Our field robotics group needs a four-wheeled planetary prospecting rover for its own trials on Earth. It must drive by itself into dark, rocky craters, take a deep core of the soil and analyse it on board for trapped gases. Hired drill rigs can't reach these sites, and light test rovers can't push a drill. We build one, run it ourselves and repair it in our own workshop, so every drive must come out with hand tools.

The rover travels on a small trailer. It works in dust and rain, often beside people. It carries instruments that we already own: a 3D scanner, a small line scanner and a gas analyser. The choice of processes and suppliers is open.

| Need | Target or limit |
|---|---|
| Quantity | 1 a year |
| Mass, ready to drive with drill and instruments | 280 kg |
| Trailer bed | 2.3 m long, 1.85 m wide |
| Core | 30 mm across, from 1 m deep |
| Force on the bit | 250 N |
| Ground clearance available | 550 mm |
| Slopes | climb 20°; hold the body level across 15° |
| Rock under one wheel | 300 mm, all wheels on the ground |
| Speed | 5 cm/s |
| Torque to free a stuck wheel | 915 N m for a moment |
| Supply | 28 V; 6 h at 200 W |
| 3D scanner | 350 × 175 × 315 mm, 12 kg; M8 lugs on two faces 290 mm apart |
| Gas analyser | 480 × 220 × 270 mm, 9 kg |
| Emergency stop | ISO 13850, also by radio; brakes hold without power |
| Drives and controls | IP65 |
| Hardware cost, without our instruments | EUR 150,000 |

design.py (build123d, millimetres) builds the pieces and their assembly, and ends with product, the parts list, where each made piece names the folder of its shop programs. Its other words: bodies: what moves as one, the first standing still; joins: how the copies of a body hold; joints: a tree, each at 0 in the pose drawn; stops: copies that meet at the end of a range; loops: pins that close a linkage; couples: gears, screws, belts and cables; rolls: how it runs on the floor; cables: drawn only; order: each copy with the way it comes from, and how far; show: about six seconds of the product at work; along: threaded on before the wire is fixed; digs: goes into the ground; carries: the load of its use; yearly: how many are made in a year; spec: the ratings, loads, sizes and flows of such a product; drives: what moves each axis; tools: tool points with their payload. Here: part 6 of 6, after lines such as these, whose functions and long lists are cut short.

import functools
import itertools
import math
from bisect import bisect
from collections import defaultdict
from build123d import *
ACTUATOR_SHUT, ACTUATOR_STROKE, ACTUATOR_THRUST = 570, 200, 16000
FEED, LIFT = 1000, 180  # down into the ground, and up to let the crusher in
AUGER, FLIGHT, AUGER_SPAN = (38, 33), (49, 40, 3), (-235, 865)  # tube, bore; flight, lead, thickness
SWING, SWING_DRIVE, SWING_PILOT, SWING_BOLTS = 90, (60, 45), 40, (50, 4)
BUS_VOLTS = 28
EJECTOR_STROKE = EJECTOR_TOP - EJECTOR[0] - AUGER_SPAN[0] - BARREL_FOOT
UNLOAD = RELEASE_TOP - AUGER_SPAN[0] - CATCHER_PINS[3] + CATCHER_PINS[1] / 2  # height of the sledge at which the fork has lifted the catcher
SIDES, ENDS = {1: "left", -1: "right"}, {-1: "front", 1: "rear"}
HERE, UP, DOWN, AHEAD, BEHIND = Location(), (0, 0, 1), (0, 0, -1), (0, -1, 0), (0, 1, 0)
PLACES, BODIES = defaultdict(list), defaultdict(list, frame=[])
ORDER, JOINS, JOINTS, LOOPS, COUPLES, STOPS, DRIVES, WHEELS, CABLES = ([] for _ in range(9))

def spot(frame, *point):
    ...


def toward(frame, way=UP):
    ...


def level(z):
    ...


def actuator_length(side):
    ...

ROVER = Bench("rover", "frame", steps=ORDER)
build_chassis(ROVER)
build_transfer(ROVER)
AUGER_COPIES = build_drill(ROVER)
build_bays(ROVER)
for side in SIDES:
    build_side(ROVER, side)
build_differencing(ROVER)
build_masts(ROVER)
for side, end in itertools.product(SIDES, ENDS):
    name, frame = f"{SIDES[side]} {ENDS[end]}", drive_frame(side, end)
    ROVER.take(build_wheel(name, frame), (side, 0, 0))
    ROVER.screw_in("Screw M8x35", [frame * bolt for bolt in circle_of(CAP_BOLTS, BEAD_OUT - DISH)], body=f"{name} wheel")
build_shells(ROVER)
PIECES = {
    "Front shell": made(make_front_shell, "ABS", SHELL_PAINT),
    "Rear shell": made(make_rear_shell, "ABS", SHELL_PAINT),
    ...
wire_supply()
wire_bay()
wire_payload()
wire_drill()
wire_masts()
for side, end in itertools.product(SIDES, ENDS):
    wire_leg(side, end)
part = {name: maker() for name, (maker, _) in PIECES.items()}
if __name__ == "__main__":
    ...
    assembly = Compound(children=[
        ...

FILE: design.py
        *[place * part["Motor winding"] for place in PLACES["Motor winding"]],  # Motor winding
        *[place * part["Motor Hall board"] for place in PLACES["Motor Hall board"]],  # Motor Hall board
        *[place * part["Motor rotor"] for place in PLACES["Motor rotor"]],  # Motor rotor
        *[place * part["Motor bearing inner ring"] for place in PLACES["Motor bearing inner ring"]],  # Motor bearing inner ring
        *[place * part["Motor bearing outer ring"] for place in PLACES["Motor bearing outer ring"]],  # Motor bearing outer ring
        *[place * part["Wave washer"] for place in PLACES["Wave washer"]],  # Wave washer
        *[place * part["Brake body"] for place in PLACES["Brake body"]],  # Brake body
        *[place * part["Brake rotor"] for place in PLACES["Brake rotor"]],  # Brake rotor
        *[place * part["Encoder housing"] for place in PLACES["Encoder housing"]],  # Encoder housing
        *[place * part["Encoder disc"] for place in PLACES["Encoder disc"]],  # Encoder disc
        *[place * part["Gearbox housing"] for place in PLACES["Gearbox housing"]],  # Gearbox housing
        *[place * part["Gearbox input"] for place in PLACES["Gearbox input"]],  # Gearbox input
        *[place * part["Gearbox output"] for place in PLACES["Gearbox output"]],  # Gearbox output
        *[place * part["Circular spline"] for place in PLACES["Circular spline"]],  # Circular spline
        *[place * part["Flexspline"] for place in PLACES["Flexspline"]],  # Flexspline
        *[place * part["Friction shim"] for place in PLACES["Friction shim"]],  # Friction shim
        *[place * part["Wave generator"] for place in PLACES["Wave generator"]],  # Wave generator
        *[place * part["Output bearing outer ring"] for place in PLACES["Output bearing outer ring"]],  # Output bearing outer ring
        *[place * part["Output bearing inner ring"] for place in PLACES["Output bearing inner ring"]],  # Output bearing inner ring
        *[place * part["Bearing shim"] for place in PLACES["Bearing shim"]],  # Bearing shim
        *[place * part["Hub seal"] for place in PLACES["Hub seal"]],  # Hub seal
        *[place * part["Pivot seal"] for place in PLACES["Pivot seal"]],  # Pivot seal
        *[place * part["Pivot end cover"] for place in PLACES["Pivot end cover"]],  # Pivot end cover
        *[place * part["Pivot bearing cup"] for place in PLACES["Pivot bearing cup"]],  # Pivot bearing cup
        *[place * part["Pivot bearing cone"] for place in PLACES["Pivot bearing cone"]],  # Pivot bearing cone
        *[place * part["Pivot locknut"] for place in PLACES["Pivot locknut"]],  # Pivot locknut
        *[place * part["Bar bearing inner ring"] for place in PLACES["Bar bearing inner ring"]],  # Bar bearing inner ring
        *[place * part["Bar bearing outer ring"] for place in PLACES["Bar bearing outer ring"]],  # Bar bearing outer ring
        *[place * part["Bush 40 x 16"] for place in PLACES["Bush 40 x 16"]],  # Bush 40 x 16
        *[place * part["Bush 16 x 12"] for place in PLACES["Bush 16 x 12"]],  # Bush 16 x 12
        *[place * part["Bush 16 x 9"] for place in PLACES["Bush 16 x 9"]],  # Bush 16 x 9
        *[place * part["Bush 10 x 7"] for place in PLACES["Bush 10 x 7"]],  # Bush 10 x 7
        *[place * part["Actuator case"] for place in PLACES["Actuator case"]],  # Actuator case
        *[place * part["Actuator rod"] for place in PLACES["Actuator rod"]],  # Actuator rod
        *[place * part["String potentiometer"] for place in PLACES["String potentiometer"]],  # String potentiometer
        *[place * part["Rod end"] for place in PLACES["Rod end"]],  # Rod end
        *[place * part["Rod end ball"] for place in PLACES["Rod end ball"]],  # Rod end ball
        *[place * part["Guide rail"] for place in PLACES["Guide rail"]],  # Guide rail
        *[place * part["Guide carriage"] for place in PLACES["Guide carriage"]],  # Guide carriage
        *[place * part["Spin motor"] for place in PLACES["Spin motor"]],  # Spin motor
        *[place * part["Spin shaft"] for place in PLACES["Spin shaft"]],  # Spin shaft
        *[place * part["Ejector winch"] for place in PLACES["Ejector winch"]],  # Ejector winch
        *[place * part["Core barrel"] for place in PLACES["Core barrel"]],  # Core barrel
        *[place * part["Piston stop"] for place in PLACES["Piston stop"]],  # Piston stop
        *[place * part["Core ejector"] for place in PLACES["Core ejector"]],  # Core ejector
        *[place * part["Auger flight"] for place in PLACES["Auger flight"]],  # Auger flight
        *[place * part["Core bit"] for place in PLACES["Core bit"]],  # Core bit
        *[place * part["Core catcher"] for place in PLACES["Core catcher"]],  # Core catcher
        *[place * part["Brush back"] for place in PLACES["Brush back"]],  # Brush back
        *[place * part["Brush bristles"] for place in PLACES["Brush bristles"]],  # Brush bristles
        *[place * part["Lead screw"] for place in PLACES["Lead screw"]],  # Lead screw
        *[place * part["Lead nut"] for place in PLACES["Lead nut"]],  # Lead nut
        *[place * part["Feed motor"] for place in PLACES["Feed motor"]],  # Feed motor
        *[place * part["Feed motor hub"] for place in PLACES["Feed motor hub"]],  # Feed motor hub
        *[place * part["Swing drive"] for place in PLACES["Swing drive"]],  # Swing drive
        *[place * part["Swing drive hub"] for place in PLACES["Swing drive hub"]],  # Swing drive hub
        *[place * part["Chain end"] for place in PLACES["Chain end"]],  # Chain end
        *[place * part["Scanner housing"] for place in PLACES["Scanner housing"]],  # Scanner housing
        *[place * part["Scanner window"] for place in PLACES["Scanner window"]],  # Scanner window
        *[place * part["Scanner camera window"] for place in PLACES["Scanner camera window"]],  # Scanner camera window
        *[place * part["Scanner hatch"] for place in PLACES["Scanner hatch"]],  # Scanner hatch
        *[place * part["Scanner service plate"] for place in PLACES["Scanner service plate"]],  # Scanner service plate
        *[place * part["Scanner port"] for place in PLACES["Scanner port"]],  # Scanner port
        *[place * part["Scanner plug"] for place in PLACES["Scanner plug"]],  # Scanner plug
        *[place * part["Line scanner body"] for place in PLACES["Line scanner body"]],  # Line scanner body
        *[place * part["Line scanner head"] for place in PLACES["Line scanner head"]],  # Line scanner head
        *[place * part["Line scanner display"] for place in PLACES["Line scanner display"]],  # Line scanner display
        *[place * part["Disc antenna"] for place in PLACES["Disc antenna"]],  # Disc antenna
        *[place * part["Whip antenna base"] for place in PLACES["Whip antenna base"]],  # Whip antenna base
        *[place * part["Whip antenna rod"] for place in PLACES["Whip antenna rod"]],  # Whip antenna rod
        *[place * part["Stop box"] for place in PLACES["Stop box"]],  # Stop box
        *[place * part["Stop button"] for place in PLACES["Stop button"]],  # Stop button
        *[place * part["Board box"] for place in PLACES["Board box"]],  # Board box
        *[place * part["Board box lid"] for place in PLACES["Board box lid"]],  # Board box lid
        *[place * part["Battery"] for place in PLACES["Battery"]],  # Battery
        *[place * part["Battery diode"] for place in PLACES["Battery diode"]],  # Battery diode
        *[place * part["Contactor"] for place in PLACES["Contactor"]],  # Contactor
        *[place * part["Safety relay"] for place in PLACES["Safety relay"]],  # Safety relay
        *[place * part["Radio stop"] for place in PLACES["Radio stop"]],  # Radio stop
        *[place * part["Computer"] for place in PLACES["Computer"]],  # Computer
        *[place * part["Motion controller"] for place in PLACES["Motion controller"]],  # Motion controller
        *[place * part["Inertial unit"] for place in PLACES["Inertial unit"]],  # Inertial unit
        *[place * part["Boost converter"] for place in PLACES["Boost converter"]],  # Boost converter
        *[place * part["Charger"] for place in PLACES["Charger"]],  # Charger
        *[place * part["Key switch"] for place in PLACES["Key switch"]],  # Key switch
        *[place * part["Tether inlet"] for place in PLACES["Tether inlet"]],  # Tether inlet
        *[place * part["Amplifier"] for place in PLACES["Amplifier"]],  # Amplifier
        *[place * part["Ground-speed sensor"] for place in PLACES["Ground-speed sensor"]],  # Ground-speed sensor
        *[place * part["Crusher"] for place in PLACES["Crusher"]],  # Crusher
        *[place * part["Analyser"] for place in PLACES["Analyser"]],  # Analyser
        *[place * part["Reactor"] for place in PLACES["Reactor"]],  # Reactor
        *[place * part["Gas tank"] for place in PLACES["Gas tank"]],  # Gas tank
        *[place * part["Gas bottle"] for place in PLACES["Gas bottle"]],  # Gas bottle
        *[place * part["Valve box"] for place in PLACES["Valve box"]],  # Valve box
        *[place * part["Conduit fitting"] for place in PLACES["Conduit fitting"]],  # Conduit fitting
        *[place * part["Conduit elbow"] for place in PLACES["Conduit elbow"]],  # Conduit elbow
        *[place * part["Cable gland M12"] for place in PLACES["Cable gland M12"]],  # Cable gland M12
        *[place * part["Cable gland M16"] for place in PLACES["Cable gland M16"]],  # Cable gland M16
        *[place * part["Bearing O-ring"] for place in PLACES["Bearing O-ring"]],  # Bearing O-ring
        *[place * part["Cap O-ring"] for place in PLACES["Cap O-ring"]],  # Cap O-ring
        *[place * part["Rim O-ring"] for place in PLACES["Rim O-ring"]],  # Rim O-ring
        *[place * part["Earth lug"] for place in PLACES["Earth lug"]],  # Earth lug
        *[place * part["Washer M5"] for place in PLACES["Washer M5"]],  # Washer M5
        *[place * part["Washer M6"] for place in PLACES["Washer M6"]],  # Washer M6
        *[place * part["Washer M12"] for place in PLACES["Washer M12"]],  # Washer M12
        *[place * part["Eye bolt M12"] for place in PLACES["Eye bolt M12"]],  # Eye bolt M12
        *[place * part["Eye bolt M16"] for place in PLACES["Eye bolt M16"]],  # Eye bolt M16
        *[place * part["Shoulder screw 6x16"] for place in PLACES["Shoulder screw 6x16"]],  # Shoulder screw 6x16
        *[place * part["Shoulder screw 16x50"] for place in PLACES["Shoulder screw 16x50"]],  # Shoulder screw 16x50
        *[place * part["Shoulder screw 16x80"] for place in PLACES["Shoulder screw 16x80"]],  # Shoulder screw 16x80
        *[place * part["Slot nut M8"] for place in PLACES["Slot nut M8"]],  # Slot nut M8
        *[place * part["Standoff M6x30"] for place in PLACES["Standoff M6x30"]],  # Standoff M6x30
        *[place * part["Standoff M6x60"] for place in PLACES["Standoff M6x60"]],  # Standoff M6x60
        *[place * part["Dowel 5x16"] for place in PLACES["Dowel 5x16"]],  # Dowel 5x16
        *[place * part["Dowel 6x20"] for place in PLACES["Dowel 6x20"]],  # Dowel 6x20
        *[place * part["Dowel 8x24"] for place in PLACES["Dowel 8x24"]],  # Dowel 8x24
        *[place * part["Cup dowel"] for place in PLACES["Cup dowel"]],  # Cup dowel
        *[place * part["Cross pin"] for place in PLACES["Cross pin"]],  # Cross pin
        *[place * part["Thick washer M5"] for place in PLACES["Thick washer M5"]],  # Thick washer M5
        *[place * part["Large washer M6"] for place in PLACES["Large washer M6"]],  # Large washer M6
        *[place * part["Large washer M8"] for place in PLACES["Large washer M8"]],  # Large washer M8
        *[place * part["Magnet"] for place in PLACES["Magnet"]],  # Magnet
        *[place * part["Jam nut M12"] for place in PLACES["Jam nut M12"]],  # Jam nut M12
        *[place * part["Lock nut M8"] for place in PLACES["Lock nut M8"]],  # Lock nut M8
        *[place * part["Lock nut M10"] for place in PLACES["Lock nut M10"]],  # Lock nut M10
        *[place * part["Lock nut M12"] for place in PLACES["Lock nut M12"]],  # Lock nut M12
        *[place * part["Button screw M4x10"] for place in PLACES["Button screw M4x10"]],  # Button screw M4x10
        *[place * part["Countersunk screw M6x35"] for place in PLACES["Countersunk screw M6x35"]],  # Countersunk screw M6x35
        *[place * part["Screw M3x8"] for place in PLACES["Screw M3x8"]],  # Screw M3x8
        *[place * part["Screw M3x10"] for place in PLACES["Screw M3x10"]],  # Screw M3x10
        *[place * part["Screw M3x35"] for place in PLACES["Screw M3x35"]],  # Screw M3x35
        *[place * part["Screw M4x10"] for place in PLACES["Screw M4x10"]],  # Screw M4x10
        *[place * part["Screw M4x12"] for place in PLACES["Screw M4x12"]],  # Screw M4x12
        *[place * part["Screw M4x16"] for place in PLACES["Screw M4x16"]],  # Screw M4x16
        *[place * part["Screw M4x20"] for place in PLACES["Screw M4x20"]],  # Screw M4x20
        *[place * part["Screw M4x45"] for place in PLACES["Screw M4x45"]],  # Screw M4x45
        *[place * part["Screw M5x10"] for place in PLACES["Screw M5x10"]],  # Screw M5x10
        *[place * part["Screw M5x12"] for place in PLACES["Screw M5x12"]],  # Screw M5x12
        *[place * part["Screw M5x14"] for place in PLACES["Screw M5x14"]],  # Screw M5x14
        *[place * part["Screw M5x16"] for place in PLACES["Screw M5x16"]],  # Screw M5x16
        *[place * part["Screw M5x20"] for place in PLACES["Screw M5x20"]],  # Screw M5x20
        *[place * part["Screw M6x10"] for place in PLACES["Screw M6x10"]],  # Screw M6x10
        *[place * part["Screw M6x12"] for place in PLACES["Screw M6x12"]],  # Screw M6x12
        *[place * part["Screw M6x16"] for place in PLACES["Screw M6x16"]],  # Screw M6x16
        *[place * part["Screw M6x20"] for place in PLACES["Screw M6x20"]],  # Screw M6x20
        *[place * part["Screw M6x25"] for place in PLACES["Screw M6x25"]],  # Screw M6x25
        *[place * part["Screw M6x30"] for place in PLACES["Screw M6x30"]],  # Screw M6x30
        *[place * part["Screw M6x35"] for place in PLACES["Screw M6x35"]],  # Screw M6x35
        *[place * part["Screw M6x40"] for place in PLACES["Screw M6x40"]],  # Screw M6x40
        *[place * part["Screw M8x16"] for place in PLACES["Screw M8x16"]],  # Screw M8x16
        *[place * part["Screw M8x20"] for place in PLACES["Screw M8x20"]],  # Screw M8x20
        *[place * part["Screw M8x25"] for place in PLACES["Screw M8x25"]],  # Screw M8x25
        *[place * part["Screw M8x30"] for place in PLACES["Screw M8x30"]],  # Screw M8x30
        *[place * part["Screw M8x35"] for place in PLACES["Screw M8x35"]],  # Screw M8x35
        *[place * part["Screw M8x65"] for place in PLACES["Screw M8x65"]],  # Screw M8x65

        *[place * part["Screw M8x70"] for place in PLACES["Screw M8x70"]],  # Screw M8x70
        *[place * part["Screw M10x35"] for place in PLACES["Screw M10x35"]],  # Screw M10x35
        *[place * part["Screw M10x90"] for place in PLACES["Screw M10x90"]],  # Screw M10x90
        *[place * part["Screw M12x35"] for place in PLACES["Screw M12x35"]],  # Screw M12x35
        *[place * part["Screw M12x40"] for place in PLACES["Screw M12x40"]],  # Screw M12x40
    ])

KNEEL = {f"{word} spread": ACTUATOR_SHUT + 2 - actuator_length(side) for side, word in SIDES.items()}
product = {
    "name": "Scarab lunar prospecting rover",
    "yearly": 1,
    "pieces": {name: entry for name, (_, entry) in PIECES.items()},
    "bodies": dict(BODIES),
    # Cap screws are class 12.9. All without a lock nut, and the eye bolts, are set with threadlocker, which also seals them
    "joins": JOINS,
    "joints": JOINTS,
    "stops": STOPS,
    "loops": LOOPS,
    "couples": COUPLES,
    "drives": DRIVES,
    "rolls": {"along": [0, -1, 0], "wheels": WHEELS},
    "tools": [{"on": AUGER_COPIES[0], "at": spot(level(AUGER_SPAN[0])), "payload_kg": 2}],  # one core
    "digs": AUGER_COPIES,
    "carries": [{"on": ["Instrument deck-1"], "newtons": 500}],
    # Supply rails. Every lead and fuse bears its load's peak; the controller keeps the sum under 45 A.
    #   230 V, from a tether with a 30 mA RCD, fused at the inlet: a three-core lead to each battery's charger, and an earth lead to its own stud on the chassis.
    #   28 V bus, 80 A: two lithium-ion batteries, each with its own 40 A fuse and its diode, on 6 mm2 to the first contactor's stud. The key switch turns both on.
    #   28 V logic, 8 A, from that stud, a fuse each on the power board: computer (which feeds the scanners, inertial unit, ground-speed sensor and receivers),
    #     motion controller, safety relay, analyser.
    #   28 V drives, through both contactors on 16 mm2, a fuse each on the power board: boost converter 19 A, spread amplifiers 10 A each, spin amplifier 12 A,
    #     feed amplifier 3 A, valve box 10 A (valves, reactor heater and gate, crusher, swing drive, ejector winch).
    #   48 V, 10 A: boost converter to the four wheel amplifiers, through the conduits. Its shunt takes what the motors give back downhill.
    #   48 V brakes, 0.8 A: boost converter to two contacts in series in the safety relay, and from there to each wheel amplifier's brake supply.
    # One CAN bus runs from the motion controller to the spread and the drill amplifier of each side; the third joins the 48 V leads in the boost converter.
    # Each wheel amplifier lies in its arm: one lead to motor and Hall board, one to the 48 V brake, one to the encoder.
    # Each spread amplifier reaches its actuator and string potentiometer by a lead in the rear conduit; the conduit's side outlet is left out
    # Both channels of the two stop buttons and of the radio stop lie in series at the safety relay. It drops both contactors and watches their mirror contacts.
    # A lead of its own to each wheel amplifier carries two channels of safe torque off and the brake's supply, and it cuts these too, so that the brakes fall in
    # even while the motors feed the 48 V rail downhill. It closes again only on a reset. Heater and gas valves go dead; the computer stays on.
    # Gas, 6 bar: bottle to valve box, and from there through the winch's case to the ejector, and to the crusher, whose charge it blows through the sample hose into the reactor.
    # What the reactor gives off goes through the valve box to the surge tank, and on to the analyser and its vent; the spent charge falls through gate and chute.
    # The ties along the leads are left out
    "cables": CABLES,
    "order": ORDER,
    "show": [{"move": {"roll": 450}, "seconds": 1},
             {"move": {"roll": 700, "left rocker": 5, **{name: -36 for name in KNEEL}}, "seconds": 0.8},
             {"move": {"roll": 850, "left rocker": 0, **KNEEL}, "seconds": 1.2},
             {"move": {"drill feed": FEED, "drill spin": 1080}, "seconds": 1.5},
             {"move": {"drill feed": -LIFT}, "seconds": 1},
             {"move": {"transfer swing": SWING}, "seconds": 0.4},
             {"move": {"drill feed": -UNLOAD}, "seconds": 0.1},
             {"move": {"core ejector": EJECTOR_STROKE}, "seconds": 0.5},
             {"move": {"drill feed": -LIFT, "core ejector": 0}, "seconds": 0.3},
             {"move": {"transfer swing": 0}, "seconds": 0.4},
             {"move": {"drill feed": 0, **{name: 0 for name in KNEEL}}, "seconds": 1}],
    "spec": {"grams": 280000, "volts": BUS_VOLTS, "watts": 200, "run_hours": 6,
             "loads": [{"on": AUGER_COPIES[0], "newtons": 250, "way": toward(HERE)}, {"joint": "left front wheel", "newton_metres": 915},
                       {"joint": "left spread", "newtons": ACTUATOR_THRUST}, {"joint": "left rocker", "newton_metres": 940}]},
}
